I visited a brand that sells 1:12 radio-controlled cars online. It needs a small steering servo: one output that turns to the angle the receiver's pulses ask for. It goes into several cars and sells alone as a spare, 200,000 a year. Today's returns are mostly stripped steering, units burnt by a blocked wheel, and wires pulled out.

Fixed by the car:
- Chassis opening 23.5 x 12.7 mm, relieved at one end for the lead. Two M2 screws, 27.8 mm apart on its long centre line.
- Output axis on that line, 8 to 9 mm inboard of one screw. Its tip stands 13 to 14 mm above the mounting face.
- A sprung 15 mm horn with the fine 40-tooth, 4.8 mm spline and a 2 mm self-tapping screw.
- Receiver: 4.8 to 6 V on three 0.64 mm square pins at 2.54 mm, supply in the middle. Pulses of 1 to 2 ms every 20 ms, 1.5 ms for centre.

Wanted:
- 9 g class: at most 10 g without the lead. At most 36 mm long, and 18.5 mm deep below the mounting face.
- At 6 V: 0.147 N m at stall, drawing no more than 3.9 W, and about 600 degrees a second unloaded.
- 0.3 kg at the horn's end for long spells.
- At least 70 degrees each way from centre, and never past 100, whatever the signal does.
- Settles within 2 degrees.
- Bears 10 N sideways on the spline.
- Survives a wheel blocked for a minute.
- A 10 N pull on the lead doesn't reach the electrical joints. The lead reaches 150 mm.
- Dusty tracks and damp garages, but no water.

Our plant does stamping, turning, die casting, plastics moulding, gear cutting, coil winding, board assembly and hand assembly. Suppliers cover bearings, springs, magnets, motors, sensors, sintered parts, cable and fasteners.

## Design

## What the steering asks

At stall the horn pushes with 0.147 / 0.015 = 9.8 N. The long-running load is 0.3 x 9.81 x 0.015 = 0.044 N m, about a third of stall. 600 degrees a second is 100 rpm.

The opening allows a case of 22.8 x 12.2 mm. With 1 mm walls, 20.8 x 10.2 mm is left inside, so no wheel can be much over 10 mm across.

## Fitting motor, sensor and gears into that room

| Choice | Taken | Alternative | Why it loses |
|---|---|---|---|
| Motor, 8 x 10 x 12 mm | standing beside the sensor | lying beside it, along the case | 12 + 9.2 (sensor) + 1 (rib) = 22.2 mm; even a case that fills the opening has 21.5 inside |
| Angle sensor | potentiometer on the output's axis | on the gear before it | that gear turns 3.29 times as far: 160 degrees becomes 526, and the track covers 220 |
| Reduction | four spur stages | three, 6.4:1 each | a 45-tooth last wheel of 10.4 mm needs module 0.23; its 7-tooth pinion, with a root radius of 2.8 x 0.23 = 0.64 mm, leaves 0.12 mm of wall round the pin's 1.04 mm bore |
| Output gear | acetal | brass | 0.28 cm³ x 7.1 g/cm³ adds 2 g, which makes 11 g |
| Case | three mouldings, stacked | two halves split lengthwise | the split would run through every bearing seat |
| Inner wiring | motor and sensor pins soldered into the board | five wires | ten joints instead of five |

Below the mounting face the stack is floor 1.0, room for joints 1.0, board 0.8, motor 12 and deck 1.6: 16.4 mm.

## 262 to 1 on two axes

The motor gives 1 mN m at stall and runs at 26,000 rpm. Gears A and C spin on a fixed pin. Gear B spins on the sensor's shaft, under the output gear. Wheels and pinions interleave, so three of the four stages share one 6.0 mm centre distance.

| Stage | Module | Teeth | Face, mm | Tooth force at stall |
|---|---|---|---|---|
| Motor pinion to A | 0.2 | 9 / 48 | 0.8 | 1 N |
| A to B | 0.25 | 9 / 39 | 1.1 | 4 N |
| B to C | 0.3 | 9 / 31 | 2.3 | 11 N |
| C to output | 0.4 | 7 / 23 | 4.0 | 32 N |

With 0.87 efficiency a stage, stall torque is 0.001 x 262 x 0.87⁴ = 0.150 N m. The last force is 0.147 / 0.0046 = 32 N. With a form factor of about 0.3, the teeth see 32 / (4.0 x 0.4 x 0.3) = 67 MPa. That is about acetal's yield at stall, and a third of it when running.

Gear A is nylon, which may grow 1.6% in damp air. At full size its root circle and the pinion's tip would then need 4.51 x 1.016 + 1.16 = 5.74 mm, and the centres are 5.70 apart. So its wheel is moulded 1% small, which brings that sum to 5.70. The nylon pinion's own growth, about 0.02, must then fit in the bore's play, and centres 0.03 mm short would leave no room for it. So the wheel's roots must go deeper, and damp running needs a test.

The pin is 1.0 mm, seated at both ends over a 9.4 mm span. The last mesh pushes on it 2.05 mm from the upper seat: 32 x 7.35 x 2.05 / 9.4 = 51 N mm, or about 520 MPa. That calls for hardened steel.

## Holding and stopping the output

The output's 4.9 mm journal runs in the tower's roof and a sleeve under it, with 0.1 mm of play and 1.5 mm of full bore. Running, it carries less than the teeth's 10.7 N plus 3.3 x 6.7 / 4.5 = 4.9 N from the overhung horn: 15.6 / (4.9 x 1.5) = 2.1 MPa, greased.

The sensor's shaft carries the lower end. Flats and crush ribs key it to the gear without backlash. The socket bottoms on the shaft, so a push on the horn goes into the sensor and its stakes, and never clamps gear B.

A lug on top of the output gear meets two shoulders in the top case at 90 degrees each way. Pulses command 80. The lug stands on teeth that never mesh.

## Pieces and how they are made

At 200,000 a year, every shaped plastic piece earns a mould.

| Piece | Material | Process | What it asks of the shape |
|---|---|---|---|
| Top case, middle case, bottom cover | ABS | injection moulding | 0.5 degree draft, walls near 1 mm, no undercuts as moulded |
| Motor pinion, gear A | PA6 | injection moulding, three-plate | teeth scaled for swelling and press fit |
| Gears B and C, output gear | acetal | injection moulding, three-plate | gates sunk 0.3 mm; thick wheels cored |
| Control board | FR4 | etched, placed and reflowed in a panel | notches for two screws |
| Pin 1 x 12 | 100Cr6 | bought | blind seats at both ends |
| Four screws 1.2 x 20 | steel | bought | 1.0 mm pilots in the top case |
| Motor, potentiometer, JR plug, lead | – | bought | pockets and board holes to suit |

The middle case's three stakes are moulded as straight ribs, and pressed over with heat once the sensor is in.

## The blocked wheel and the pulled lead

The winding has about 9 ohms, so stall draws 0.65 A: 3.9 W at 6 V. After 2 s of stall the controller cuts the drive to 40%, which leaves 0.4² x 3.9 = 0.6 W. When pulses cease, the bridge switches off. There is no fuse or holding brake.

The lead is a flat ribbon of three 1.1 mm cores. It leaves through a notch in the bottom cover, where a tab of the middle case leaves 0.9 mm of height and pinches it.

## Assembly and repair

1. Press the potentiometer into the middle case from below and stake it. Press the pinion on the motor, then seat the motor with a spot of glue.
2. Lower the board, with its lead on, over the five pins and solder it.
3. Press in the gear pin from above. Send a centre pulse, and turn the sensor's shaft by hand until the motor stops.
4. Fit gears A, B and C, greased, then the output gear with its lug midway between the stops.
5. Fit the top case from above, then the bottom cover and the four screws from below.
6. Push the contacts, crimped on the lead beforehand, into the plug's housing until they latch.

The screws open the gear room for cleaning. Motor and sensor are soldered in, so a burnt unit is replaced whole.

## Check against the brief

| Target | Verdict |
|---|---|
| Opening, M2 screws | met: 22.8 x 12.2 mm in 23.5 x 12.7; 2.1 mm holes 27.8 mm apart |
| Output 8 to 9 mm inboard, tip 13 to 14 mm up | met: 8.45 and 13.5 mm |
| Spline and horn screw | met: 40 teeth, 4.8 mm; 1.6 mm pilot |
| Receiver's pins, supply and pulses | plug and supply order met; response to pulses to be tested |
| 10 g, 36 mm long, 18.5 mm deep | met: 9 g, 32.6 mm, 16.4 mm |
| 0.147 N m at stall | 0.150 worked out, 0.148 with the drive capped at 99%, less the drop in lead and bridge, so probably a shade under. That drop lowers the draw too, so the cap must be eased as far as 3.9 W allows; to be tested, see below |
| 3.9 W | 3.9 W at the motor and 6 x 0.005 = 0.03 W for the logic: a shade over. So the controller caps the drive at 99%: 0.99² x 3.9 + 0.03 = 3.85 W; to be tested |
| About 600 degrees a second | 26,000 x 6 / 261.6 = 596, and 590 with the drive capped at 99%: a shade under; to be tested |
| 0.3 kg for long | 0.044 N m against 0.049 rated; wear to be tested |
| 70 degrees, never past 100 | 70 met: 80 commanded. The stops stand at 90, but at stall the ABS there bears 37 / (0.7 x 1.5) = 35 MPa, near its yield, and the spinning rotor's blow comes on top. That must be worked out and lug and shoulders sized for it; then a run into them is to be tested |
| Within 2 degrees | about 1 expected; to be tested |
| 10 N sideways | to be tested: 2 MPa on the sleeve, but see the sensor's shaft below |
| Wheel blocked for a minute | to be tested for heat; the last mesh is at yield for the first 2 s, see below |
| 10 N pull on the lead | to be tested |
| Lead reaches 150 mm | met: over 180 mm |
| Dust and damp | short lips at the upper seam, no seals; gear A's roots must go deeper first, see above; to be tested |

Weak spots still open:
- The last mesh is at its yield at stall, and there is no clutch. The car's sprung horn must keep crashes off it. A blocked wheel still brings it to stall, so gear C and the output gear need a stronger plastic or wider teeth before release.
- At stall the teeth put about 22 N on the sensor's 1.2 mm shaft at a 4.8 mm lever, or some 600 MPa. The horn's push can add to that, and gear B's takes some off. Annealed 303 steel yields near 240 MPa, so the shaft is bought cold-drawn, and this needs an early test. First these loads must be summed, and the supplier asked for a yield above them or a harder steel.
- Gear centres must hold 0.03 mm and bores 0.01 mm, so moulds and core pins are tuned after the first shots. With all play taken up, I estimate the last mesh's contact ratio at only 1.01. Centres 0.03 mm too long would take it below 1, so that pair's centres must be tuned to come out short, never long, and that mesh must be tested at this limit.

design.py (build123d, millimetres) builds the pieces and their assembly, and ends with product, the parts list, where each made piece names the folder of its shop programs. Its other words: bodies: what moves as one, the first standing still; joins: how the copies of a body hold; joints: a tree, each at 0 in the pose drawn; stops: copies that meet at the end of a range; couples: gears, screws, belts and cables; cables: drawn only; order: each copy with the way it comes from, and how far; show: about six seconds of the product at work; stands: false if it is held, hung or bolted down; mounted: what a wall, door or bench holds; set: formed after fitting; part_of: the larger machine; yearly: how many are made in a year; spec: the ratings, loads, sizes and flows of such a product; drives: what moves each axis; tools: tool points with their payload.

FILE: design.py
"""Micro steering servo, 9 g class: case, four-stage spur train, motor, potentiometer, board and lead."""

from math import acos, cos, pi, radians, sin, tan

from build123d import *


# The servo's frame: X along the case toward the tower, Y across it, Z along the output, 0 on the underside.

# Case
CASE_L, CASE_W, CORNER_R = 22.8, 12.2, 0.9
WALL, DRAFT, EDGE_R = 1.0, 0.5, 0.2
TOP_SEAM, EAR_TOP, CASE_TOP, TOWER_TOP, SPLINE_TOP = 16.4, 18.5, 23.0, 27.2, 29.9
EAR_SPAN, EAR_R, EAR_EDGE_R, ROOT_R = 32.6, 0.8, 0.1, 0.3
MOUNT_PITCH, MOUNT_D, MOUNT_SLOT = 27.8, 2.1, 1.0  # for two M2 screws
HOOD_R, NOSE_L, NOSE_H = 0.6, 0.8, 0.6
TOWER_D, TOWER_INSET, LOBE_D, WAIST_R, TOWER_EDGE_R, TOWER_ROOT_R = 11.7, 0.1, 5.8, 0.4, 0.3, 0.15
PIP_D, PIP_TOP_D, PIP_H = 2.6, 1.5, 0.25
PANEL_X, PANEL_L, PANEL_W, PANEL_DEPTH = -6.9, 6.4, 10.3, 0.1
DIMPLE_D, DIMPLE_DEPTH = 1.9, 0.25
STEP_SIZE, STEP_DEPTH = 2.7, 0.5  # the bottom cover's sunk corners
LOW_SEAM, FLOOR, ROOM_R = 4.8, 1.0, 0.5
TOWER_BORE, LOBE_BORE, B_SCOOP, OUTPUT_SCOOP = 9.9, 4.1, 10.3, 10.1  # room for the gears
TOWER_CEILING, SLEEVE_D = 26.3, 6.4  # the output's bearing hangs from it
LIP_H, LIP_T, LIP_PLAY = 0.6, 1.1, 0.05
SIDE_LIPS, SIDE_LIP_L, END_LIP_L = (-6.0, 5.3), 4.4, 5.2  # clear of gear A
RIB_T, END_RIB_Y = 1.0, 2.9
CORING_D, CORING_X, CORING_Y = 2.0, 0.2, 3.7  # beside the potentiometer's pocket
STAKE_W, STAKE_T, STAKE_REACH, STAKE_X = 1.8, 0.8, 0.6, 1.5  # over the potentiometer's edge; they take the push on the horn
LEAD_IN, SEAT_PLAY, CASE_PLAY = 0.2, 0.04, 0.1
DECK_Z, WELL_Z, WELL_D, SIDE_WALL = 14.8, 15.8, 10.2, 1.25  # the deck's underside, and gear A's well in its top

# Case screws: thread-forming, 1.2 x 20, cross recess
SCREW_D, SCREW_L, SCREW_PITCH, THREAD_L, POINT_L = 1.2, 20, 0.3, 5, 0.2
HEAD_D, HEAD_H, RECESS, RECESS_DEPTH = 1.8, 0.5, (1.1, 0.3), 0.4
SCREW_GRID, CLEAR_D, PILOT_D, PILOT_DEPTH = (19.6, 9.0), 1.3, 1.0, 5.4
BOSS_R, PAD_R = 1.5, 1.6  # in the top case and the bottom cover

# Gear train: (module, pinion teeth, wheel teeth) from the motor on, 262 to 1 in all
STAGES = ((0.2, 9, 48), (0.25, 9, 39), (0.3, 9, 31), (0.4, 7, 23))
# In modules: the pinion's shift, which its wheel has negative, and the addenda of pinion and wheel.
# In room air, contact ratios are 1.29, 1.28, 1.24 and 1.16, and 1.08, 1.13, 1.11 and 1.01 with all of the bores' play taken up.
PROFILES = ((0.35, 0.95, 0.9), (0.35, 0.96, 0.85), (0.4, 0.93, 0.85), (0.35, 0.92, 0.8))
PINION_CLEARANCE, WHEEL_CLEARANCE, ROOT_ROUND = 0.25, 0.15, 0.45  # at the roots, in modules
PRESSURE_ANGLE, BACKLASH = 20, 0.04  # half of it off each gear
NYLON_SWELL = 0.01  # gear A's wheel is moulded that share small: it grows into mesh in room air, and stays free in damp air
FACES, WEB, OUTPUT_WEB = (0.8, 1.1, 2.3, 4.0), 1.1, 2.0
RIM, HUB_D, COLLAR_H = 0.9, 4.4, 0.15
WHEEL_GAPS, END_PLAY = (0.3, 0.4, 0.4, 0.3), 0.05  # under each wheel, and at each thrust face
RUN_PLAY, BORE_CHAMFER = 0.04, 0.1  # the bores' core pins are ground to suit the first shots, within 0.01
JOURNAL_PLAY = 0.1  # one moulding in another; the potentiometer's shaft centres the output gear
GATE_R, GATES, GATE_SINK_D, GATE_SINK = 2.4, 3, 1.3, 0.3  # the gates' stubs lie sunk, off the thrust faces
PRESS = 0.01  # of the diameter, which plastics bear for good
THRUST_D = 2.2  # the bosses at both ends of the pin
PINION_Z, PINION_H, PINION_BORE_L = 15.9, 2.2, 1.4  # keyed by flats, and pressed home on the shaft's end
PINION_PRESS = 0.03  # of the diameter: only its grip keeps the nylon pinion on, also when warm and damp
PINION_SWELL = 0.01  # its teeth are moulded that share small, and reach their size on the shaft
PIN_D, PIN_L, PIN_Z = 1.0, 12, 14.6  # trapped between two blind seats
OUTPUT_X = (CASE_L - TOWER_D) / 2 - TOWER_INSET
CENTRES = [module * (pinion + wheel) / 2 for module, pinion, wheel in STAGES]
RATIOS = [wheel / pinion for _, pinion, wheel in STAGES]
PIN_X = OUTPUT_X - CENTRES[3]
MOTOR_X = PIN_X - CENTRES[0]
A_Z = WELL_Z + WHEEL_GAPS[0]
B_Z = A_Z + FACES[0] + WHEEL_GAPS[1]
C_Z = B_Z + FACES[1] + WHEEL_GAPS[2]
OUTPUT_Z = C_Z + FACES[2] + WHEEL_GAPS[3]
GEARS_TOP = OUTPUT_Z + FACES[3]

# Output: the fine 40-tooth, 4.8 mm servo spline, with a pilot for a 2 mm horn screw
SPLINE_D, SPLINE_ROOT_D, SPLINE_TEETH, SPLINE_L = 4.8, 4.55, 40, 2.5
JOURNAL_D, HORN_HOLE_D = 4.9, 1.6
HORN_L = 15
HORN_HOLE_DEPTH, OUTPUT_HUB_D = 4.5, 3.0
CRUSH_D, CRUSH_PITCH, CRUSH_BITE, KEY_PLAY = 0.25, 0.35, 0.04, 0.1  # ribs in the potentiometer's socket
TRAVEL, LUG_ANGLE, SHOULDER_ANGLE = 90, 32, 16  # travel each way from centre

# Motor: brushed, three poles, in a flat-sided can of 8 x 10 x 12
MOTOR_D, MOTOR_FLATS, MOTOR_L, CAN_WALL, CAP_L = 10, 8, 12, 0.4, 1.6
BUSH_D, BUSH_H, MOTOR_SHAFT_D, MOTOR_KEY_W, TAIL_D, TAIL_H = 4.0, 0.8, 1.0, 0.8, 3.0, 0.6
ARMATURE_D, ARMATURE_L, ARMATURE_Z, POLE_W, SHOE_T, SHOE_ANGLE = 6.6, 6.0, -7.6, 1.8, 0.6, 96
COMMUTATOR_D, MAGNET_ANGLE, AIR_GAP, UNIT_PLAY = 2.0, 96, 0.15, 0.05
MOTOR_TAG_Y, TAG_W, TAG_T, TAG_L = 3.0, 0.7, 0.3, 1.4  # pointed tags for a board

# Potentiometer: 5 kilohm, round body with a keying flat, long stainless shaft, and three legs that reach down to the board
POT_D, POT_H, POT_FLAT, POT_POCKET_H = 9.2, 3.4, 4.2, 2.4
POT_BUSH_D, POT_NECK_D, POT_SHAFT_D = 3.2, 1.8, 1.2
POT_KEY_W, POT_KEY_L, POT_GRIP = 0.9, 1.6, 2.8  # its flats, and its length in the output gear
POT_ROTOR_D, POT_ROTOR_H, LEG_X, LEG_PITCH, LEG_L = 6.0, 1.0, 1.65, 2.0, 10.0

# Board, in the servo's frame: it lies against the motor's end cap, with a narrow tongue under it
BOARD_END, BOARD_W, BOARD_T, BOARD_R, BOARD_NOTCH = 10.3, 9.9, 0.8, 0.5, (1.35, 1.3)
TONGUE_END, TONGUE_W, TAIL_HOLE_D = -9.0, 8.4, 3.2
WIRE_HOLE_D, TAG_HOLE_D = 0.7, 0.85
LEAD_HOLES = [(9.2, y) for y in (1.5, 0, -1.5)]  # ground, supply, signal
MOTOR_HOLES = [(MOTOR_X, side * MOTOR_TAG_Y) for side in (1, -1)]
POT_HOLES = [(OUTPUT_X + LEG_X, k * LEG_PITCH) for k in (1, 0, -1)]  # end, wiper, end
BOARD_TOP = DECK_Z - MOTOR_L
BOARD_Z = BOARD_TOP - BOARD_T
MOTOR_BAY_END = MOTOR_X + MOTOR_FLATS / 2 + 0.15
TONGUE_ROOT = MOTOR_BAY_END - LIP_PLAY + BOARD_R  # its round inside corners begin where the cover's ribs end
FOOT_INSET = WALL + LIP_PLAY + RIB_T / 2
SIDE_FEET = [(MOTOR_BAY_END + RIB_T / 2, side * (CASE_W / 2 - FOOT_INSET)) for side in (1, -1)]
END_FEET = [(CASE_L / 2 - FOOT_INSET, side * END_RIB_Y) for side in (1, -1)]

# Lead and JR servo plug: three ways at 2.54 mm for 0.64 mm square pins
CORE_D = 1.1
NOTCH_W, NOTCH_H, NOTCH_R = 3.6, 0.9, 0.2  # a tab of the middle case pinches the lead in the cover's notch
LEAD_Z = BOARD_TOP + CORE_D / 2
PLUG_PITCH, PLUG_L, PLUG_W, PLUG_T, NOSE_W, PLUG_NOSE_L = 2.54, 13.6, 7.8, 2.6, 7.4, 8.6
PLUG_CORNER, PLUG_BEVEL, PLUG_STEP, WAY = 0.35, 0.5, 0.1, 1.8
WINDOW_X, WINDOW_L, FINGER_W, FINGER_L = 3.3, 5.1, 1.15, 2.7
PLUG_FLOOR, PLUG_FRONT, PLUG_MOUTH, FINGER_CATCH = 0.4, 0.6, 1.0, 0.35
CONTACT_W, CONTACT_T, CONTACT_BOX_L, LEAF_X, LEAF_L, LEAF_W = 1.5, 0.2, 5.0, 1.2, 2.5, 0.8
CONTACT_L, BARREL_L, STRAND_BARREL_X, STRAND_D = 11.4, 1.8, 6.6, 0.6

STANDING = (Align.CENTER, Align.CENTER, Align.MIN)


def lean(height):
    """How far a drafted wall leans over that height."""
    return height * tan(radians(DRAFT))


def polar(radius, angle):
    """The point at that radius and angle (radians)."""
    return radius * cos(angle), radius * sin(angle)


def level(z, down=False):
    """The plane at that height, looking up or down."""
    return Plane((0, 0, z), x_dir=(1, 0, 0), z_dir=(0, 0, -1 if down else 1))


def edges_at(part, z):
    """A part's edges that lie flat at that height."""
    return part.edges().filter_by(lambda e: abs(e.bounding_box().min.Z - z) + abs(e.bounding_box().max.Z - z) < 1e-3)


def pinion_radii(stage):
    """Root and tip radius of a stage's pinion."""
    (module, teeth, _), (shift, addendum, mate) = STAGES[stage], PROFILES[stage]
    return module * (teeth / 2 + shift - mate - PINION_CLEARANCE), module * (teeth / 2 + shift + addendum)


def wheel_radii(stage):
    """Root and tip radius of a stage's wheel."""
    (module, _, teeth), (shift, mate, addendum) = STAGES[stage], PROFILES[stage]
    return module * (teeth / 2 - shift - mate - WHEEL_CLEARANCE), module * (teeth / 2 - shift + addendum)


def toothed(module, teeth, shift, root, tip, first):
    """An involute gear's outline with round roots; its first tooth points at that angle."""
    alpha = radians(PRESSURE_ANGLE)
    base = module * teeth / 2 * cos(alpha)
    foot = max(base, root + ROOT_ROUND * module)

    def half_tooth(radius):
        roll = acos(base / radius)
        return (pi / 2 + 2 * shift * tan(alpha) - BACKLASH / 2 / module) / teeth + tan(alpha) - alpha - tan(roll) + roll

    flank = [(r, half_tooth(r)) for r in (foot, 0.6 * foot + 0.4 * tip, tip)]
    step = 2 * pi / teeth
    with BuildSketch() as outline:
        with BuildLine():
            for k in range(teeth):
                at = radians(first) + k * step
                rising = [polar(r, at - half) for r, half in flank]
                falling = [polar(r, at + half) for r, half in reversed(flank)]
                ThreePointArc(*rising)
                Line(rising[-1], falling[0])
                ThreePointArc(*falling)
                ThreePointArc(falling[-1], polar(root, at + step / 2), polar(foot, at + step - half_tooth(foot)))
        make_face()
    return outline.sketch


def pinion_outline(stage):
    """A pinion, with a tooth toward its wheel."""
    module, teeth, _ = STAGES[stage]
    return toothed(module, teeth, PROFILES[stage][0], *pinion_radii(stage), 180 if stage == 2 else 0)


def wheel_outline(stage):
    """A wheel, with a gap toward its pinion."""
    module, _, teeth = STAGES[stage]
    return toothed(module, teeth, -PROFILES[stage][0], *wheel_radii(stage), (0 if stage == 2 else 180) + 180 / teeth)


def sector(inner, outer, middle, angle):
    """A piece of a ring about the origin, that angle wide."""
    with BuildSketch() as ring:
        with BuildLine():
            outside = CenterArc((0, 0), outer, middle - angle / 2, angle)
            inside = CenterArc((0, 0), inner, middle - angle / 2, angle)
            Line(outside @ 0, inside @ 0)
            Line(outside @ 1, inside @ 1)
        make_face()
    return ring.sketch


def flatted(d, across):
    """A circle with two flats."""
    with BuildSketch() as shape:
        Circle(d / 2)
        Rectangle(across, d, mode=Mode.INTERSECT)
    return shape.sketch


def pot_outline(play):
    """The potentiometer's body, with its flat toward the gear pin."""
    with BuildSketch() as shape:
        Circle(POT_D / 2 + play)
        with Locations((-POT_FLAT - play, 0)):
            Rectangle(POT_D, POT_D, align=(Align.MAX, Align.CENTER), mode=Mode.SUBTRACT)
    return shape.sketch


def stake_outline(reach):
    """Three stakes round the potentiometer, one at its flat and two at the side walls, reaching so far over its edge."""
    with BuildSketch() as stakes:
        with Locations((OUTPUT_X - POT_FLAT, 0)):
            Rectangle(2 * RIB_T, STAKE_W)
        with Locations((OUTPUT_X + STAKE_X, 0)):
            Rectangle(STAKE_W, CASE_W - 2 * WALL)
        with Locations((OUTPUT_X, 0)):
            add(pot_outline(-reach), mode=Mode.SUBTRACT)
    return stakes.sketch


def room(z0, z1, x0=-CASE_L / 2 + WALL, x1=CASE_L / 2 - WALL, side_wall=WALL, blend=0):
    """The drafted inside of the case from a seam at z0 to z1, between x0 and x1."""
    seam = level(z0, down=z1 < z0)
    with BuildPart() as inside:
        with BuildSketch(seam):
            with Locations(((x0 + x1) / 2, 0)):
                RectangleRounded(x1 - x0, CASE_W - 2 * side_wall, ROOM_R)
        extrude(amount=abs(z1 - z0))
        draft(inside.faces() - inside.faces().filter_by(Axis.Z), seam, DRAFT)
        if blend:
            fillet(edges_at(inside, z1), blend)
    return inside.part


def corner_bosses(root, tip, radius):
    """Four drafted bosses round the screws, run into the corners of the walls."""
    with BuildPart() as bosses:
        with BuildSketch(level(root)):
            with Locations((SCREW_GRID[0] / 2 - radius, SCREW_GRID[1] / 2 - radius)):
                RectangleRounded(CASE_W, CASE_W, radius, align=(Align.MIN, Align.MIN))
            Rectangle(CASE_L - 1.5 * WALL, CASE_W - 1.5 * WALL, mode=Mode.INTERSECT)
        extrude(amount=tip - root)
        draft(bosses.faces() - bosses.faces().filter_by(Axis.Z), level(root, down=tip < root), DRAFT)
        mirror(about=Plane.XZ)
        mirror(about=Plane.YZ)
    return bosses.part


def lead_notch():
    """The lead's way out under the tower, open to the cover's rim."""
    with BuildPart() as notch:
        with BuildSketch(level(LEAD_Z - NOTCH_H / 2)):
            with Locations((CASE_L / 2, 0)):
                Rectangle(4 * WALL, NOTCH_W)
        extrude(amount=LOW_SEAM, taper=-DRAFT)
        fillet(edges_at(notch, LEAD_Z - NOTCH_H / 2).filter_by(Axis.X), NOTCH_R)
    return notch.part


def make_top_case():
    ceiling, journal_r = CASE_TOP - PANEL_DEPTH - WALL, (JOURNAL_D + JOURNAL_PLAY) / 2
    with BuildPart() as tower:
        for x, d, seam in ((OUTPUT_X, TOWER_D, 180), (PIN_X, LOBE_D, 0)):
            with Locations((x, 0, ceiling)):
                Cone(d / 2, d / 2 - lean(TOWER_TOP - ceiling), TOWER_TOP - ceiling, rotation=(0, 0, seam), align=STANDING)
        fillet(tower.edges().filter_by(lambda e: e.bounding_box().size.Z > WALL), WAIST_R)
        fillet(edges_at(tower, TOWER_TOP), TOWER_EDGE_R)
        with Locations((PIN_X, 0, TOWER_TOP)):
            Cone(PIP_D / 2, PIP_TOP_D / 2, PIP_H, align=STANDING)
        # A blend at its root, which runs out at the hood's edges
        with BuildSketch(level(ceiling)):
            for x, d in ((OUTPUT_X, TOWER_D), (PIN_X, LOBE_D)):
                with Locations((x, 0)):
                    Circle(d / 2 + ROOT_R)
        extrude(amount=CASE_TOP - ceiling)
        fillet(tower.faces().filter_by(Axis.Z).filter_by_position(Axis.Z, CASE_TOP - EDGE_R, CASE_TOP + EDGE_R)[0].inner_wires()[0].edges(), TOWER_ROOT_R)
        with BuildSketch(level(TOP_SEAM)):
            RectangleRounded(CASE_L, CASE_W, HOOD_R)
        extrude(amount=SPLINE_TOP - TOP_SEAM, taper=DRAFT, mode=Mode.INTERSECT)

    with BuildPart() as envelope:
        with BuildSketch(level(TOP_SEAM)):
            RectangleRounded(EAR_SPAN, CASE_W, EAR_R)
        extrude(amount=EAR_TOP - TOP_SEAM, taper=DRAFT)
        fillet(edges_at(envelope, EAR_TOP), EAR_EDGE_R)
        for length, width in ((CASE_L, CASE_W), (CASE_L + 2 * WALL, CASE_W - 2 * EDGE_R)):
            with BuildSketch(level(TOP_SEAM)):
                RectangleRounded(length, width, HOOD_R)
            extrude(amount=CASE_TOP - TOP_SEAM, taper=DRAFT)

    with BuildPart() as case:
        # Hood over the gears, bevelled at the motor end
        with BuildSketch(level(TOP_SEAM)):
            RectangleRounded(CASE_L, CASE_W, HOOD_R)
        extrude(amount=CASE_TOP - TOP_SEAM, taper=DRAFT)
        fillet(edges_at(case, CASE_TOP), EDGE_R)
        with BuildSketch(Plane.XZ):
            with Locations((-CASE_L / 2, CASE_TOP)):
                Polygon((-NOSE_L, -2 * NOSE_H), (2 * NOSE_L, NOSE_H), (-NOSE_L, NOSE_H), align=None)
        extrude(amount=CASE_W, both=True, mode=Mode.SUBTRACT)
        # Ears, blended into the hood and flush with its sides, with slotted holes
        with BuildSketch(level(TOP_SEAM)):
            Rectangle(2 * EAR_SPAN, 2 * CASE_W)
        extrude(amount=EAR_TOP - TOP_SEAM)
        fillet(edges_at(case, EAR_TOP).filter_by(lambda e: e.length < CASE_L and abs(e.center().X) < CASE_L), ROOT_R)
        add(envelope.part, mode=Mode.INTERSECT)
        with BuildSketch(level(TOP_SEAM)):
            with GridLocations(MOUNT_PITCH, 0, 2, 1):
                Circle(MOUNT_D / 2)
            with GridLocations(EAR_SPAN, 0, 2, 1):
                Rectangle(EAR_SPAN - MOUNT_PITCH, MOUNT_SLOT)
        extrude(amount=EAR_TOP - TOP_SEAM, mode=Mode.SUBTRACT)
        add(tower.part)
        # Sunk panel and its dimple
        with BuildSketch(level(CASE_TOP, down=True)):
            with Locations((PANEL_X, 0)):
                Rectangle(PANEL_L, PANEL_W)
        extrude(amount=PANEL_DEPTH, taper=45, mode=Mode.SUBTRACT)
        ball = (DIMPLE_D**2 / 4 + DIMPLE_DEPTH**2) / (2 * DIMPLE_DEPTH)
        with Locations((PANEL_X, 0, CASE_TOP - PANEL_DEPTH - DIMPLE_DEPTH + ball)):
            Sphere(ball, rotation=(90, 0, 0), mode=Mode.SUBTRACT)
        # Gear room, scooped for gear B and the output gear, with the bores of tower and lobe
        add(room(TOP_SEAM, ceiling, blend=ROOT_R), mode=Mode.SUBTRACT)
        add(corner_bosses(ceiling, TOP_SEAM, BOSS_R))
        scoops = ((OUTPUT_X, B_SCOOP, TOP_SEAM, C_Z - CASE_PLAY), (OUTPUT_X, OUTPUT_SCOOP, TOP_SEAM, ceiling))
        for x, d, z0, z1 in (*scoops, (OUTPUT_X, TOWER_BORE, OUTPUT_Z, TOWER_CEILING), (PIN_X, LOBE_BORE, OUTPUT_Z, TOWER_CEILING)):
            with BuildSketch(level(z0)):
                with Locations((x, 0)):
                    Circle(d / 2)
            extrude(amount=z1 - z0, taper=DRAFT, mode=Mode.SUBTRACT)
        # Bearing sleeve with the stop shoulders for the output gear's lug, and the pin's boss
        with BuildSketch(level(TOWER_CEILING, down=True)):
            with Locations((OUTPUT_X, 0)):
                Circle(SLEEVE_D / 2)
                for side in (1, -1):
                    add(sector(JOURNAL_D / 2, OUTPUT_SCOOP / 2, side * (TRAVEL + (LUG_ANGLE + SHOULDER_ANGLE) / 2), SHOULDER_ANGLE))
        extrude(amount=TOWER_CEILING - GEARS_TOP - CASE_PLAY)
        with Locations((PIN_X, 0, GEARS_TOP + END_PLAY)):
            Cylinder(THRUST_D / 2, WALL, align=STANDING)
        # Output bearing (greased), pin socket and screw pilots, each with a lead-in
        with Locations(level(GEARS_TOP + CASE_PLAY, down=True) * Pos(OUTPUT_X, 0)):
            CounterSinkHole(journal_r, journal_r + LEAD_IN, counter_sink_angle=90)
        with Locations(level(GEARS_TOP + END_PLAY, down=True) * Pos(PIN_X, 0)):
            CounterSinkHole((PIN_D + SEAT_PLAY / 2) / 2, PIN_D / 2 + BORE_CHAMFER, PIN_Z + PIN_L + END_PLAY - GEARS_TOP, counter_sink_angle=90)
        with Locations(level(TOP_SEAM, down=True)):
            with GridLocations(*SCREW_GRID, 2, 2):
                CounterSinkHole(PILOT_D / 2, CLEAR_D / 2, PILOT_DEPTH, counter_sink_angle=60)
    return case.part


def make_middle_case():
    pocket_z, boss_top = DECK_Z - POT_POCKET_H, A_Z - END_PLAY
    inner_l, inner_w = CASE_L - 2 * WALL, CASE_W - 2 * WALL
    with BuildPart() as case:
        with BuildSketch(level(LOW_SEAM)):
            RectangleRounded(CASE_L, CASE_W, CORNER_R)
        extrude(amount=TOP_SEAM - LOW_SEAM, taper=DRAFT)
        # Bays for motor and potentiometer, widened for the motor's can
        add(room(LOW_SEAM, DECK_Z, x1=MOTOR_BAY_END, side_wall=SIDE_WALL), mode=Mode.SUBTRACT)
        add(room(LOW_SEAM, pocket_z, x0=MOTOR_BAY_END + RIB_T, side_wall=SIDE_WALL), mode=Mode.SUBTRACT)
        with BuildSketch(level(LOW_SEAM)):
            with Locations((MOTOR_X, 0)):
                add(flatted(inner_w, MOTOR_FLATS / 2))
        extrude(amount=DECK_Z - LOW_SEAM, taper=DRAFT, mode=Mode.SUBTRACT)
        # Four feet, two of them on ribs, seat the board and locate the cover; a tab pinches the lead
        with BuildSketch(level(pocket_z, down=True)):
            with Locations(*[(CASE_L / 2 - WALL, y) for _, y in END_FEET]):
                Rectangle(2 * RIB_T - LEAD_IN, RIB_T + LEAD_IN)
        extrude(amount=pocket_z - LOW_SEAM, taper=DRAFT)
        with BuildSketch(level(LOW_SEAM, down=True)):
            with Locations(*SIDE_FEET, *END_FEET):
                RectangleRounded(RIB_T, RIB_T, LEAD_IN)
        extrude(amount=LOW_SEAM - BOARD_TOP, taper=2)
        with BuildSketch(level(LOW_SEAM, down=True)):
            with Locations(((CASE_L - WALL) / 2, 0)):
                Rectangle(WALL, NOTCH_W - LIP_PLAY)
        extrude(amount=LOW_SEAM - LEAD_Z - NOTCH_H / 2, taper=DRAFT)
        # Keyed pocket for the potentiometer, cored on either side
        with BuildSketch(level(pocket_z)):
            with Locations((OUTPUT_X, 0)):
                add(pot_outline(-POT_D * PRESS / 2))
            with Locations((CORING_X, CORING_Y), (CORING_X, -CORING_Y)):
                Circle(CORING_D / 2)
        extrude(amount=POT_POCKET_H, mode=Mode.SUBTRACT)
        # Three ribs beside it, with their heads as heat-staked over its back
        with BuildSketch(level(DECK_Z - POT_H)):
            add(stake_outline(0))
        extrude(amount=POT_H - POT_POCKET_H)
        with BuildSketch(level(DECK_Z - POT_H)):
            add(stake_outline(STAKE_REACH))
        extrude(amount=-STAKE_T)
        # Lips that locate the top case
        with BuildSketch(level(TOP_SEAM)):
            with GridLocations(inner_l - LIP_T - 2 * LIP_PLAY, 0, 2, 1):
                Rectangle(LIP_T, END_LIP_L)
            with Locations(*[(x, 0) for x in SIDE_LIPS]):
                with GridLocations(0, inner_w - LIP_T - 2 * LIP_PLAY, 1, 2):
                    Rectangle(SIDE_LIP_L, LIP_T)
        extrude(amount=LIP_H, taper=5)
        # Deck: gear A's well, thrust boss and seat of the pin, seats of the two bushes
        with BuildSketch(level(TOP_SEAM, down=True)):
            with Locations((PIN_X, 0)):
                Circle(WELL_D / 2)
        extrude(amount=TOP_SEAM - WELL_Z, taper=DRAFT, mode=Mode.SUBTRACT)
        with Locations((PIN_X, 0, WELL_Z)):
            Cylinder(THRUST_D / 2, boss_top - WELL_Z, align=STANDING)
        with Locations((PIN_X, 0, boss_top)):
            CounterSinkHole(PIN_D * (1 - PRESS) / 2, PIN_D / 2 + LEAD_IN, boss_top - PIN_Z, counter_sink_angle=90)
        for x, d in ((MOTOR_X, BUSH_D + SEAT_PLAY), (OUTPUT_X, POT_BUSH_D + SEAT_PLAY)):
            with Locations(level(DECK_Z, down=True) * Pos(x, 0)):
                CounterSinkHole(d / 2, d / 2 + BORE_CHAMFER, TOP_SEAM - DECK_Z, counter_sink_angle=90)
        # Ways for the screws, up the corners and through the deck
        with BuildSketch(level(LOW_SEAM)):
            with GridLocations(*SCREW_GRID, 2, 2):
                Circle(CLEAR_D / 2 + lean(TOP_SEAM - LOW_SEAM))
        extrude(amount=TOP_SEAM - LOW_SEAM, taper=DRAFT, mode=Mode.SUBTRACT)
    return case.part


def make_bottom_cover():
    with BuildPart() as cover:
        with BuildSketch(level(LOW_SEAM, down=True)):
            RectangleRounded(CASE_L, CASE_W, CORNER_R)
        extrude(amount=LOW_SEAM, taper=DRAFT)
        fillet(edges_at(cover, 0), EDGE_R)
        with BuildSketch():
            with GridLocations(CASE_L, CASE_W, 2, 2):
                RectangleRounded(2 * STEP_SIZE, 2 * STEP_SIZE, HEAD_D / 2)
        extrude(amount=STEP_DEPTH, mode=Mode.SUBTRACT)
        add(room(LOW_SEAM, FLOOR, blend=ROOT_R), mode=Mode.SUBTRACT)
        # The screws' pads back the board, and so the motor; two ribs lie against the middle case's side feet
        add(corner_bosses(FLOOR, BOARD_Z - END_PLAY, PAD_R))
        with BuildSketch(level(FLOOR)):
            with Locations((MOTOR_BAY_END - LIP_PLAY - RIB_T / 2, 0)):
                Rectangle(RIB_T, CASE_W - WALL)
                Rectangle(RIB_T, TONGUE_W + 2 * CASE_PLAY, mode=Mode.SUBTRACT)
        extrude(amount=LOW_SEAM - FLOOR, taper=DRAFT)
        with Locations((0, 0, LOW_SEAM)):
            with GridLocations(*SCREW_GRID, 2, 2):
                Hole(CLEAR_D / 2)
        add(lead_notch(), mode=Mode.SUBTRACT)
    return cover.part


def gate_sink():
    """The dimple in a gear's underside that hides a torn gate's stub."""
    with BuildPart() as sink:
        Cone(GATE_SINK_D / 2, GATE_SINK_D / 2 - LEAD_IN, GATE_SINK, align=STANDING)
    return sink.part


def compound_gear(stage, height, shaft_d, collar_h, swell=0):
    """The wheel of that stage under the pinion of the next, running free on a shaft. A collar keeps the pinion's teeth off the gear above."""
    with BuildPart() as gear:
        with BuildSketch():
            add(wheel_outline(stage))
            if swell:
                scale(by=1 - swell, about=(0, 0, 0))
        extrude(amount=FACES[stage])
        if FACES[stage] > 1.5 * WEB:
            with BuildSketch(level(WEB)):
                Circle(wheel_radii(stage)[0] - RIM)
                Circle(HUB_D / 2, mode=Mode.SUBTRACT)
            extrude(amount=FACES[stage], mode=Mode.SUBTRACT)
            fillet(edges_at(gear, WEB), ROOT_R)
        extrude(pinion_outline(stage + 1), amount=height - collar_h)
        Cylinder(pinion_radii(stage + 1)[0] - BORE_CHAMFER / 2, height, align=STANDING)
        with Locations(level(0, down=True)):
            CounterSinkHole((shaft_d + RUN_PLAY) / 2, (shaft_d + RUN_PLAY) / 2 + BORE_CHAMFER, counter_sink_angle=90)
        with PolarLocations(GATE_R, GATES):
            add(gate_sink(), mode=Mode.SUBTRACT)
    return gear.part


def make_gear_a():
    return compound_gear(0, C_Z - A_Z - END_PLAY, PIN_D, COLLAR_H, NYLON_SWELL)


def make_gear_b():
    return compound_gear(1, OUTPUT_Z - B_Z - END_PLAY, POT_SHAFT_D, COLLAR_H)


def make_gear_c():
    return compound_gear(2, GEARS_TOP - C_Z, PIN_D, 0)


def make_motor_pinion():
    with BuildPart() as pinion:
        with BuildSketch():
            add(pinion_outline(0))
            scale(by=1 - PINION_SWELL, about=(0, 0, 0))
        extrude(amount=PINION_H)
        extrude(flatted(MOTOR_SHAFT_D * (1 - PINION_PRESS), MOTOR_KEY_W * (1 - PINION_PRESS)), amount=PINION_BORE_L, mode=Mode.SUBTRACT)
        Cone((MOTOR_SHAFT_D + BORE_CHAMFER) / 2, (MOTOR_KEY_W - BORE_CHAMFER) / 2, 2 * LEAD_IN, align=STANDING, mode=Mode.SUBTRACT)
    return pinion.part


def make_output_gear():
    top, (root, tip) = SPLINE_TOP - OUTPUT_Z, wheel_radii(3)
    with BuildPart() as gear:
        # Wheel, cored from below but for a spoke with the gate's sink; the stop lug stands on teeth that never mesh
        extrude(wheel_outline(3), amount=FACES[3])
        with BuildSketch():
            add(sector(SLEEVE_D / 2 + CASE_PLAY, tip, 0, LUG_ANGLE))
        extrude(amount=TOWER_CEILING - CASE_PLAY - OUTPUT_Z)
        with BuildSketch():
            Circle(root - RIM)
            Circle(OUTPUT_HUB_D / 2, mode=Mode.SUBTRACT)
            Rectangle(root, GATE_SINK_D + 2 * ROOT_R, align=(Align.MAX, Align.CENTER), mode=Mode.SUBTRACT)
        extrude(amount=FACES[3] - OUTPUT_WEB, mode=Mode.SUBTRACT)
        fillet(edges_at(gear, FACES[3] - OUTPUT_WEB), ROOT_R)
        with Locations((-GATE_R, 0)):
            add(gate_sink(), mode=Mode.SUBTRACT)
        # Journal and spline
        with BuildSketch(level(FACES[3])):
            Circle(JOURNAL_D / 2)
        extrude(amount=top - SPLINE_L - FACES[3])
        fillet(edges_at(gear, FACES[3]).filter_by(lambda e: e.is_closed), LEAD_IN)
        with BuildSketch(level(top - SPLINE_L)):
            step, mean = 2 * pi / SPLINE_TEETH, (SPLINE_D + SPLINE_ROOT_D) / 4
            with BuildLine():
                for k in range(2 * SPLINE_TEETH):
                    crest = (SPLINE_ROOT_D if k % 2 else SPLINE_D) / 2
                    ThreePointArc(polar(mean, k * step / 2), polar(crest, (k + 0.5) * step / 2), polar(mean, (k + 1) * step / 2))
            make_face()
        extrude(amount=SPLINE_L)
        with BuildSketch(Plane.XZ):
            with Locations((SPLINE_D / 2, top)):
                RegularPolygon(LEAD_IN + BORE_CHAMFER, 4)
        revolve(axis=Axis.Z, mode=Mode.SUBTRACT)
        with Locations((0, 0, top)):
            Hole(HORN_HOLE_D / 2, HORN_HOLE_DEPTH)
        # Socket for the potentiometer's shaft: round where that is bent most, then flats with four crush ribs against backlash.
        # It bottoms on the shaft's end and on the flats' shoulders, so no push on the horn reaches gear B
        with Locations(level(0, down=True)):
            CounterSinkHole((POT_SHAFT_D + SEAT_PLAY / 2) / 2, POT_SHAFT_D / 2 + LEAD_IN, POT_GRIP - POT_KEY_L, counter_sink_angle=90)
        with BuildSketch():
            add(flatted(POT_SHAFT_D + SEAT_PLAY / 2, POT_KEY_W + KEY_PLAY))
            with GridLocations(POT_KEY_W + CRUSH_D - 2 * CRUSH_BITE, CRUSH_PITCH, 2, 2):
                Circle(CRUSH_D / 2, mode=Mode.SUBTRACT)
        extrude(amount=POT_GRIP, mode=Mode.SUBTRACT)
    return gear.part


def solder_pin(length):
    """A flat pin that hangs below z = 0, pointed to find its hole in the board."""
    with BuildPart() as pin:
        with BuildSketch(Plane.XZ) as blank:
            Rectangle(TAG_W, length, align=(Align.CENTER, Align.MAX))
            chamfer(blank.vertices().group_by(Axis.Y)[0], LEAD_IN)
        extrude(amount=TAG_T / 2, both=True)
    return pin.part


def make_motor_tag():
    return solder_pin(TAG_L)


def make_potentiometer_leg():
    return solder_pin(LEG_L)


def make_motor_can():
    with BuildPart() as can:
        extrude(flatted(MOTOR_D, MOTOR_FLATS), amount=CAP_L - MOTOR_L)
        fillet(edges_at(can, 0), CAN_WALL)
        with BuildSketch(level(-CAN_WALL, down=True)):
            add(flatted(MOTOR_D - 2 * CAN_WALL, MOTOR_FLATS - 2 * CAN_WALL))
        extrude(amount=MOTOR_L, mode=Mode.SUBTRACT)
        Cylinder(BUSH_D / 2, BUSH_H, align=STANDING)
        chamfer(edges_at(can, BUSH_H), LEAD_IN)
        Hole((MOTOR_SHAFT_D + SEAT_PLAY) / 2)
    return can.part


def make_motor_magnet():
    with BuildPart() as magnet:
        extrude(sector(ARMATURE_D / 2 + AIR_GAP, MOTOR_D / 2 - CAN_WALL, 90, MAGNET_ANGLE), amount=ARMATURE_L, dir=(0, 0, 1))
    return magnet.part


def make_motor_end_cap():
    with BuildPart() as cap:
        extrude(flatted(MOTOR_D, MOTOR_FLATS), amount=CAP_L)
        with BuildSketch(level(0, down=True)):
            Circle(TAIL_D / 2)
        extrude(amount=TAIL_H)
        with Locations((0, 0, CAP_L)):
            Hole((MOTOR_SHAFT_D + SEAT_PLAY) / 2, CAP_L)
    return cap.part


def make_motor_rotor():
    with BuildPart() as rotor:
        with BuildSketch(level(UNIT_PLAY - MOTOR_L)):
            Circle(MOTOR_SHAFT_D / 2)
        extrude(amount=MOTOR_L - UNIT_PLAY + PINION_Z - DECK_Z)
        with BuildSketch(level(PINION_Z - DECK_Z)):
            add(flatted(MOTOR_SHAFT_D, MOTOR_KEY_W))
        extrude(amount=PINION_BORE_L)
        with BuildSketch(level(CAP_L - MOTOR_L + UNIT_PLAY)):
            Circle(COMMUTATOR_D / 2)
        extrude(amount=MOTOR_L - CAP_L - CAN_WALL - 2 * UNIT_PLAY)
        with BuildSketch(level(ARMATURE_Z)):
            with PolarLocations(0, 3):
                Rectangle(ARMATURE_D / 2 - SHOE_T / 2, POLE_W, align=(Align.MIN, Align.CENTER))
                add(sector(ARMATURE_D / 2 - SHOE_T, ARMATURE_D / 2, 0, SHOE_ANGLE))
        extrude(amount=ARMATURE_L)
    return rotor.part


def make_potentiometer_body():
    with BuildPart() as body:
        extrude(pot_outline(0), amount=-POT_H)
        chamfer(edges_at(body, 0), LEAD_IN)
        Cylinder(POT_BUSH_D / 2, WELL_Z - DECK_Z, align=STANDING)
        with Locations((0, 0, -POT_H / 2)):
            Cylinder(POT_ROTOR_D / 2 + UNIT_PLAY, POT_ROTOR_H + 2 * UNIT_PLAY, mode=Mode.SUBTRACT)
            Cylinder((POT_NECK_D + SEAT_PLAY) / 2, POT_H, align=STANDING, mode=Mode.SUBTRACT)
    return body.part


def make_potentiometer_shaft():
    shoulder, key = B_Z - END_PLAY - DECK_Z, OUTPUT_Z + POT_GRIP - POT_KEY_L - DECK_Z
    with BuildPart() as shaft:
        with Locations((0, 0, -POT_H / 2)):
            Cylinder(POT_ROTOR_D / 2, POT_ROTOR_H)
            Cylinder(POT_NECK_D / 2, shoulder + POT_H / 2, align=STANDING)
        Cylinder(POT_SHAFT_D / 2, key, align=STANDING)
        with BuildSketch(level(key)):
            add(flatted(POT_SHAFT_D, POT_KEY_W))
        extrude(amount=POT_KEY_L)
        chamfer(edges_at(shaft, key + POT_KEY_L), BORE_CHAMFER / 2)
    return shaft.part


def board_outline():
    """The board's edge, notched for the two screws at the lead's end, with a hole for the motor's tail bush."""
    with BuildSketch() as outline:
        for start, width in ((TONGUE_ROOT, BOARD_W), (TONGUE_END, TONGUE_W)):
            with Locations((start, 0)):
                Rectangle(BOARD_END - start, width, align=(Align.MIN, Align.CENTER))
        with Locations((BOARD_END, BOARD_W / 2), (BOARD_END, -BOARD_W / 2)):
            Rectangle(2 * BOARD_NOTCH[0], 2 * BOARD_NOTCH[1], mode=Mode.SUBTRACT)
        fillet(outline.vertices().filter_by(lambda v: abs(v.X - TONGUE_ROOT) + abs(abs(v.Y) - BOARD_W / 2) > BOARD_R), BOARD_R)
        with Locations((MOTOR_X, 0)):
            Circle(TAIL_HOLE_D / 2, mode=Mode.SUBTRACT)
    return outline.sketch


def make_control_board():
    with BuildPart() as board:
        extrude(board_outline(), amount=BOARD_T)
        with Locations(*LEAD_HOLES):
            Hole(WIRE_HOLE_D / 2)
        with Locations(*MOTOR_HOLES, *POT_HOLES):
            Hole(TAG_HOLE_D / 2)
    return board.part


def make_gear_pin():
    with BuildPart() as pin:
        Cylinder(PIN_D / 2, PIN_L, align=STANDING)
        chamfer(pin.edges().filter_by(GeomType.CIRCLE), PIN_D / 10)
    return pin.part


def make_case_screw():
    with BuildPart() as screw:
        Cylinder(HEAD_D / 2, HEAD_H, align=STANDING)
        fillet(edges_at(screw, HEAD_H), HEAD_H / 2)
        with BuildSketch(level(0, down=True)):
            Circle(SCREW_D / 2)
        extrude(amount=SCREW_L)
        chamfer(edges_at(screw, -SCREW_L), POINT_L)
        with BuildSketch(level(HEAD_H, down=True)):
            Rectangle(*RECESS)
            Rectangle(*RECESS, rotation=90)
        extrude(amount=RECESS_DEPTH, mode=Mode.SUBTRACT)
    return screw.part


def make_plug_housing():
    roof, way_z = PLUG_FLOOR + WAY, PLUG_FLOOR + WAY / 2
    tip_x, root_x = WINDOW_X + WINDOW_L - FINGER_L, WINDOW_X + WINDOW_L
    with BuildPart() as plug:
        # Nose, bevelled below against plugging in the wrong way, and the wider grip
        Box(PLUG_NOSE_L, NOSE_W, PLUG_T - PLUG_STEP, align=(Align.MIN, Align.CENTER, Align.MIN))
        chamfer(edges_at(plug, 0).filter_by(Axis.X), PLUG_BEVEL)
        with BuildSketch():
            with GridLocations(0, NOSE_W, 1, 2):
                RegularPolygon(PLUG_CORNER, 4)
        extrude(amount=PLUG_T, mode=Mode.SUBTRACT)
        with Locations((PLUG_NOSE_L, 0)):
            Box(PLUG_L - PLUG_NOSE_L, PLUG_W, PLUG_T, align=(Align.MIN, Align.CENTER, Align.MIN))
        # Three ways, each with a pin mouth, a window and a latch finger
        with GridLocations(0, PLUG_PITCH, 1, 3):
            with Locations((PLUG_FRONT, 0, way_z)):
                Box(PLUG_L, WAY, WAY, align=(Align.MIN, Align.CENTER, Align.CENTER), mode=Mode.SUBTRACT)
            with Locations((0, 0, PLUG_FLOOR + CONTACT_W / 2)):
                Box(2 * PLUG_FRONT, PLUG_MOUTH, PLUG_MOUTH, mode=Mode.SUBTRACT)
            with Locations((WINDOW_X, 0, way_z)):
                Box(WINDOW_L, WAY, PLUG_T, align=(Align.MIN, Align.CENTER, Align.MIN), mode=Mode.SUBTRACT)
        catch_z, nose_top = PLUG_FLOOR + CONTACT_W - FINGER_CATCH, PLUG_T - PLUG_STEP
        with BuildSketch(*[Plane.XZ.offset(k * PLUG_PITCH) for k in (-1, 0, 1)]):
            Polygon((tip_x, catch_z), (tip_x + FINGER_L / 2, roof), (root_x, roof), (root_x, nose_top), (tip_x, nose_top - PLUG_STEP), align=None)
        extrude(amount=FINGER_W / 2, both=True)
    return plug.part


def make_socket_contact():
    inner, along = CONTACT_W - 2 * CONTACT_T, (Align.MIN, Align.CENTER, Align.CENTER)
    with BuildPart() as contact:
        # Box for the pin, with its spring leaf
        with BuildSketch(Plane.YZ):
            RectangleRounded(CONTACT_W, CONTACT_W, 1.5 * CONTACT_T)
            Rectangle(inner, inner, mode=Mode.SUBTRACT)
        extrude(amount=CONTACT_BOX_L)
        with Locations((LEAF_X, 0, CONTACT_W / 2)):
            Box(LEAF_L, CONTACT_W, 4 * CONTACT_T, align=along, mode=Mode.SUBTRACT)
        with BuildSketch(level(inner / 2 - CONTACT_T / 2)):
            with Locations((LEAF_X + LEAF_L / 2, 0)):
                SlotOverall(LEAF_L + LEAF_W, LEAF_W)
        extrude(amount=CONTACT_T)
        # Spine, and the barrels crimped on strands and insulation
        with Locations((0, 0, (CONTACT_T - CONTACT_W) / 2)):
            Box(CONTACT_L, STRAND_D, CONTACT_T, align=along)
        for x, d in ((STRAND_BARREL_X, STRAND_D), (CONTACT_L - BARREL_L, CORE_D)):
            with BuildSketch(Plane.YZ.offset(x)):
                with Locations((0, (d - inner) / 2)):
                    RectangleRounded(d + 2 * CONTACT_T, d + 2 * CONTACT_T, d / 2)
                    Circle(d / 2, mode=Mode.SUBTRACT)
            extrude(amount=BARREL_L)
    return contact.part


AXIS_HEIGHT = 9.4
SERVO = Pos(0, 0, AXIS_HEIGHT) * Rot(90, 0, 0)
PLUG_AT, PLUG_TILT = (-46.3, -39.4), Rot(34, -12, -11)
PLUG_FOOT = PLUG_TILT * Pos(0, PLUG_BEVEL - NOSE_W / 2)
PLUG = Pos(*PLUG_AT, -PLUG_FOOT.position.Z) * PLUG_TILT
CONTACTS = [PLUG * Pos(PLUG_FRONT, k * PLUG_PITCH, PLUG_FLOOR + CONTACT_W / 2) for k in (1, 0, -1)]

# The red core's way twice round the case, in the servo's frame: a point, and the side on which the black core lies.
# It is wound for packing only, and its first fold has a radius of two and a half cores.
WINDING = (
    ((11.6, 0.0, LEAD_Z), (0, 1, 0)),
    ((14.3, 0.7, 4.3), (-0.8, 0.4, 0.3)),
    ((15.0, 3.1, 6.4), (-0.4, -0.6, 0.7)),
    ((13.2, 5.9, 8.1), (-0.1, 0.3, 0.9)),
    ((9.8, 6.8, 9.0), (0, 0, 1)),
    ((4.0, 6.9, 8.9), (0, 0, 1)),
    ((-2.0, 7.0, 9.0), (0, 0, 1)),
    ((-8.8, 7.1, 9.5), (0, 0, 1)),
    ((-12.0, 5.9, 9.7), (0, 0, 1)),
    ((-13.2, 2.2, 9.6), (0, 0, 1)),
    ((-13.1, -3.0, 9.0), (0, 0, 1)),
    ((-11.4, -6.7, 8.8), (0, 0, 1)),
    ((-6.5, -8.4, 8.8), (0, 0, 1)),
    ((0.0, -8.7, 9.1), (0, 0, 1)),
    ((6.5, -8.4, 9.7), (0, 0, 1)),
    ((11.4, -6.5, 10.9), (0, 0, 1)),
    ((13.6, -1.5, 12.0), (0, 0, 1)),
    ((13.0, 4.6, 12.5), (0, 0, 1)),
    ((9.5, 8.6, 12.0), (0, -0.1, 1)),
    ((2.6, 11.3, 11.0), (0, -0.1, 1)),
    ((-5.7, 12.1, 11.0), (0, 0.2, 1)),
    ((-11.3, 10.3, 11.1), (-0.2, 0.3, 1)),
    ((-14.5, 4.7, 11.2), (-0.6, 0.1, 0.8)),
    ((-15.1, -1.8, 11.5), (-0.5, 0, 0.8)),
    ((-13.3, -6.8, 12.6), (-0.3, 0.1, 1)),
    ((-7.8, -8.2, 15.2), (-0.4, 0.3, 0.8)),
    ((-2.4, -7.7, 19.6), (-0.2, 1, 0.2)),
    ((1.0, -7.7, 24.4), (0.2, 1, 0)),
    ((1.2, -7.2, 29.6), (0, 0.9, 0.4)),
    ((-2.0, -7.0, 32.8), (0, 0.9, 0.4)),
    ((-5.5, -6.7, 34.2), (0, 0.8, 0.6)),
    ((-9.1, -6.3, 36.7), (-0.1, 0.6, 0.8)),
    ((-14.5, -6.1, 40.2), (0, 0.8, 0.6)),
    ((-21.5, -6.2, 40.8), (0, 1, 0)),
)


def at(x, y, z):
    """A point of the servo's frame, as it lies."""
    return list((SERVO * Pos(x, y, z)).position)


def toward(x, y, z):
    """A direction of the servo's frame, as it lies."""
    return list(Vector(at(x, y, z)) - Vector(at(0, 0, 0)))


def lead_core(k, finish):
    """One core of the lead, from its hole in the board round the case to its contact: 0 black, 1 red, 2 white."""
    hole_x, hole_y = LEAD_HOLES[k]
    middle = [Vector(at(*point)) for point, _ in WINDING]
    points = []
    for i, (_, side) in enumerate(WINDING):
        along = (middle[min(i + 1, len(middle) - 1)] - middle[max(i - 1, 0)]).normalized() if i else Vector(1, 0, 0)
        across = Vector(toward(*side))
        points.append(middle[i] + (across - along * across.dot(along)).normalized() * (1 - k) * CORE_D)
    mouth, barrel = ((CONTACTS[k] * Pos(x, 0, 0)).position for x in (CONTACT_L, CONTACT_L - BARREL_L))
    points.append(mouth)
    ways = [((b - a).normalized() + (c - b).normalized()).normalized() for a, b, c in zip(points, points[1:], points[2:])]
    inward = (barrel - mouth).normalized()
    through = [(at(hole_x, hole_y, LEAD_Z), (1, 0, 0)), *zip(points, [(1, 0, 0), *ways, inward]), (barrel, inward)]
    return {"d": CORE_D, "finish": finish, "through": [["case", list(point), list(way)] for point, way in through]}

if __name__ == "__main__":
    screw, magnet, contact = make_case_screw(), make_motor_magnet(), make_socket_contact()
    tag, leg = make_motor_tag(), make_potentiometer_leg()
    motor, pot = SERVO * Pos(MOTOR_X, 0, DECK_Z), SERVO * Pos(OUTPUT_X, 0, DECK_Z)
    assembly = Compound(children=[
        SERVO * make_middle_case(),  # Middle case-1
        SERVO * make_top_case(),  # Top case-1
        SERVO * make_bottom_cover(),  # Bottom cover-1
        motor * make_motor_can(),  # Motor can-1
        *[motor * Pos(0, 0, ARMATURE_Z) * Rot(0, 0, angle) * magnet for angle in (0, 180)],  # Motor magnet
        motor * Pos(0, 0, -MOTOR_L) * make_motor_end_cap(),  # Motor end cap-1
        *[SERVO * Pos(x, y, BOARD_TOP) * tag for x, y in MOTOR_HOLES],  # Motor tag
        motor * make_motor_rotor(),  # Motor rotor-1
        SERVO * Pos(MOTOR_X, 0, PINION_Z) * make_motor_pinion(),  # Motor pinion-1
        pot * make_potentiometer_body(),  # Potentiometer body-1
        pot * make_potentiometer_shaft(),  # Potentiometer shaft-1
        *[SERVO * Pos(x, y, DECK_Z - POT_H) * leg for x, y in POT_HOLES],  # Potentiometer leg
        SERVO * Pos(PIN_X, 0, PIN_Z) * make_gear_pin(),  # Gear pin-1
        SERVO * Pos(PIN_X, 0, A_Z) * make_gear_a(),  # Gear A-1
        SERVO * Pos(OUTPUT_X, 0, B_Z) * make_gear_b(),  # Gear B-1
        SERVO * Pos(PIN_X, 0, C_Z) * make_gear_c(),  # Gear C-1
        SERVO * Pos(OUTPUT_X, 0, OUTPUT_Z) * make_output_gear(),  # Output gear-1
        SERVO * Pos(0, 0, BOARD_Z) * make_control_board(),  # Control board-1
        *[SERVO * Pos(0, 0, STEP_DEPTH) * corner * Rot(180, 0, 0) * screw for corner in GridLocations(*SCREW_GRID, 2, 2)],  # Case screw
        PLUG * make_plug_housing(),  # Plug housing-1
        *[place * contact for place in CONTACTS],  # Socket contact
    ])

MOTOR = "brushed DC motor 8 x 10 x 12, 6 V, 26000 rpm, stall 1 mN m at 0.65 A"
POT = "servo potentiometer 5 kOhm, 9 mm, carbon track, 220 degrees, with board legs and a cold-drawn shaft"
JR_PLUG = "JR servo plug, 3 ways at 2.54 mm, gold-plated crimp sockets, 3 A"
MOTOR_TAGS, POT_LEGS = ["Motor tag-1", "Motor tag-2"], [f"Potentiometer leg-{n}" for n in (1, 2, 3)]
MOTOR_PARTS = ["Motor can-1", "Motor magnet-1", "Motor magnet-2", "Motor end cap-1", "Motor rotor-1", *MOTOR_TAGS]
UP, DOWN = toward(0, 0, 1), toward(0, 0, -1)

product = {
    "name": "Micro steering servo, 9 g",
    "yearly": 200000,
    "part_of": "radio-controlled model car",
    "stands": False,
    "mounted": ["Top case-1"],
    "pieces": {
        "Top case": {"folder": "top_case", "material": "ABS", "finish": "black plastic"},
        "Middle case": {"folder": "middle_case", "material": "ABS", "finish": "black plastic", "set": True},
        "Bottom cover": {"folder": "bottom_cover", "material": "ABS", "finish": "black plastic"},
        "Motor pinion": {"folder": "motor_pinion", "material": "PA6", "finish": "white plastic"},
        "Gear A": {"folder": "gear_a", "material": "PA6", "finish": "white plastic"},
        "Gear B": {"folder": "gear_b", "material": "acetal (POM)", "finish": "white plastic"},
        "Gear C": {"folder": "gear_c", "material": "acetal (POM)", "finish": "white plastic"},
        "Output gear": {"folder": "output_gear", "material": "acetal (POM)", "finish": "white plastic"},
        "Control board": {"folder": "control_board", "material": "FR4", "finish": "green plastic"},
        "Gear pin": {"bought": f"dowel pin {PIN_D} x {PIN_L}, hardened and ground", "material": "bearing steel 100Cr6", "finish": "steel", "grams": 0.07},
        "Case screw": {"bought": f"thread-forming screw for plastics {SCREW_D} x {SCREW_L}, cross recess, nickel-plated", "material": "steel", "finish": "nickel", "grams": 0.18,
                       "threads": [{"male": True, "d": SCREW_D, "pitch": -SCREW_PITCH, "from": [0, 0, THREAD_L - SCREW_L], "to": [0, 0, -SCREW_L]}]},
        "Motor can": {"bought": MOTOR, "material": "steel", "finish": "zinc steel", "grams": 1.2},
        "Motor magnet": {"bought": MOTOR, "material": "ferrite", "finish": "dark grey plastic", "grams": 0.25},
        "Motor end cap": {"bought": MOTOR, "material": "PA6", "finish": "black plastic", "grams": 0.3},
        "Motor tag": {"bought": MOTOR, "material": "brass", "finish": "tin", "grams": 0.003},
        "Motor rotor": {"bought": MOTOR, "material": "steel", "finish": "steel", "grams": 1.3},
        "Potentiometer body": {"bought": POT, "material": "PBT-GF30", "finish": "black plastic", "grams": 0.5},
        "Potentiometer shaft": {"bought": POT, "material": "stainless steel 303", "finish": "steel", "grams": 0.25},
        "Potentiometer leg": {"bought": POT, "material": "brass", "finish": "tin", "grams": 0.02},
        "Plug housing": {"bought": JR_PLUG, "material": "PBT", "finish": "black plastic", "grams": 0.2},
        "Socket contact": {"bought": JR_PLUG, "material": "phosphor bronze", "finish": "gold", "grams": 0.06},
    },
    "bodies": {
        "case": ["Middle case-1"],
        "output": ["Output gear-1", "Potentiometer shaft-1"],
        "gear C": ["Gear C-1"],
        "gear B": ["Gear B-1"],
        "gear A": ["Gear A-1"],
        "rotor": ["Motor rotor-1", "Motor pinion-1"],
    },
    "joins": [
        ["Motor pinion-1", "Motor rotor-1", "press"],
        ["Gear pin-1", "Middle case-1", "press"],
        ["Output gear-1", "Potentiometer shaft-1", "press"],  # a hand's push over the crush ribs, home on the shaft's end; the tower's sleeve keeps it on
        ["Potentiometer body-1", "Middle case-1", "press"],
        ["Middle case-1", "Potentiometer body-1", "stake"],
        ["Motor can-1", "Middle case-1", "glue"],  # one spot; its bush locates it and its flats take the torque
        *[[pin, "Control board-1", "solder"] for pin in MOTOR_TAGS + POT_LEGS],
    ],
    "joints": [
        # The output turns at 100 rpm at most, greased, straight in the tower's sleeve: 2 MPa at the running load.
        {"name": "output", "type": "hinge", "on": "case", "moves": "output", "at": at(OUTPUT_X, 0, TOWER_TOP - WALL / 2), "axis": UP, "range": [-TRAVEL, TRAVEL]},
        {"name": "gear C", "type": "hinge", "on": "case", "moves": "gear C", "at": at(PIN_X, 0, C_Z + FACES[2]), "axis": UP},
        {"name": "gear B", "type": "hinge", "on": "case", "moves": "gear B", "at": at(OUTPUT_X, 0, B_Z + FACES[1]), "axis": UP},
        {"name": "gear A", "type": "hinge", "on": "case", "moves": "gear A", "at": at(PIN_X, 0, A_Z + FACES[0]), "axis": UP},
        {"name": "rotor", "type": "hinge", "on": "case", "moves": "rotor", "at": at(MOTOR_X, 0, DECK_Z), "axis": UP},
    ],
    "stops": [{"joint": "output", "at": end, "between": ["Output gear-1", "Top case-1"]} for end in (-TRAVEL, TRAVEL)],
    "couples": [
        {"follows": "gear C", "drive": "output", "ratio": -RATIOS[3], "between": ["Gear C-1", "Output gear-1"]},
        {"follows": "gear B", "drive": "gear C", "ratio": -RATIOS[2], "between": ["Gear B-1", "Gear C-1"]},
        {"follows": "gear A", "drive": "gear B", "ratio": -RATIOS[1], "between": ["Gear A-1", "Gear B-1"]},
        {"follows": "rotor", "drive": "gear A", "ratio": -RATIOS[0], "between": ["Motor pinion-1", "Gear A-1"]},
    ],
    # Peak is the 9 g class's stall torque at 6 V: 1 mN m x 262 x 0.87 a stage (0.117 N m at 4.8 V). The motor bears a third of it for long.
    # 26000 rpm / 262 is about 600 degrees a second. The pulses command 80 degrees each way, short of the stops.
    # At stall the teeth carry 1, 4, 11 and 32 N. The last mesh is the weakest; the car's sprung horn keeps crashes off it. All teeth and bores are greased.
    "drives": [{"joint": "output", "by": ["Motor can-1", "Motor rotor-1"], "rated": 0.049, "peak": 0.147, "speed": 600, "brake": False}],
    # The running load, at the end of the car's 15 mm horn, which doesn't come with the servo. It stalls at 1 kg there.
    "tools": [{"on": "Output gear-1", "at": at(OUTPUT_X + HORN_L, 0, SPLINE_TOP), "payload_kg": 0.3}],
    # Supply: 4.8 to 6 V, 0.65 A at stall, from the receiver by the plug (3 A) and the red and black cores (28 AWG) to J1.
    # Logic: 3.3 V, 5 mA, from the regulator U2 on the board, for the controller U1, the bridge's inputs and the potentiometer.
    # Command: 1 to 2 ms pulses at 50 Hz by the white core to J1.3 and U1. When they cease, U1 switches the bridge off.
    # Motor: the bridge Q1 to Q4 (5 A; drive, brake and coast, interlocked by Q5 and Q6) by J2, into which the motor's two tags are soldered.
    # Potentiometer: its three legs are soldered into J3, its wiper to U1's converter.
    # There is no holding brake, fuse, fan or stop button: the winding's 9 ohms limit the current. U1 caps the drive at 99%, and after 2 s of stall cuts it to 40% (0.6 W).
    "cables": [lead_core(0, "black plastic"), lead_core(1, "#c8284a plastic"), lead_core(2, "white plastic")],
    "order": [
        {"put": ["Middle case-1"]},
        {"put": ["Potentiometer body-1", "Potentiometer shaft-1", *POT_LEGS], "from": DOWN, "travel": 25},
        {"group": "motor", "steps": [{"put": MOTOR_PARTS}, {"put": ["Motor pinion-1"], "from": UP, "travel": 5}]},
        {"put": ["@motor"], "from": DOWN, "travel": 20},
        # The board, with its lead on, goes over the five pins onto the feet, and is soldered from below.
        {"put": ["Control board-1"], "from": DOWN, "travel": 8},
        {"put": ["Gear pin-1"], "from": UP, "travel": 12},
        {"put": ["Gear A-1"], "from": UP, "travel": 12},
        {"put": ["Gear B-1"], "from": UP, "travel": 12},
        {"put": ["Gear C-1"], "from": UP, "travel": 12},
        {"put": ["Output gear-1"], "from": UP, "travel": 12},
        {"put": ["Top case-1"], "from": UP, "travel": 16},
        {"put": ["Bottom cover-1"], "from": DOWN, "travel": 8},
        {"put": [f"Case screw-{n}" for n in (1, 2, 3, 4)], "from": DOWN, "travel": 22},
        # The contacts are crimped on the lead first, and pushed into the housing from behind until they latch
        {"put": ["Plug housing-1", "Socket contact-1", "Socket contact-2", "Socket contact-3"], "from": [0, 0, 1], "travel": 10},
    ],
    "show": [
        {"move": {"output": 80}, "seconds": 1.2},
        {"move": {"output": -80}, "seconds": 2.0},
        {"move": {"output": 30}, "seconds": 1.2},
        {"move": {"output": -15}, "seconds": 0.8},
        {"move": {"output": 0}, "seconds": 0.8},
    ],
    "spec": {
        "grams": 9,
        "volts": 6,
        "watts": 3.9,
        "loads": [
            {"joint": "output", "newton_metres": 0.147},
            {"on": "Output gear-1", "newtons": 10, "way": toward(0, -1, 0), "at": at(OUTPUT_X, 0, SPLINE_TOP - SPLINE_L / 2)},
        ],
    },
}
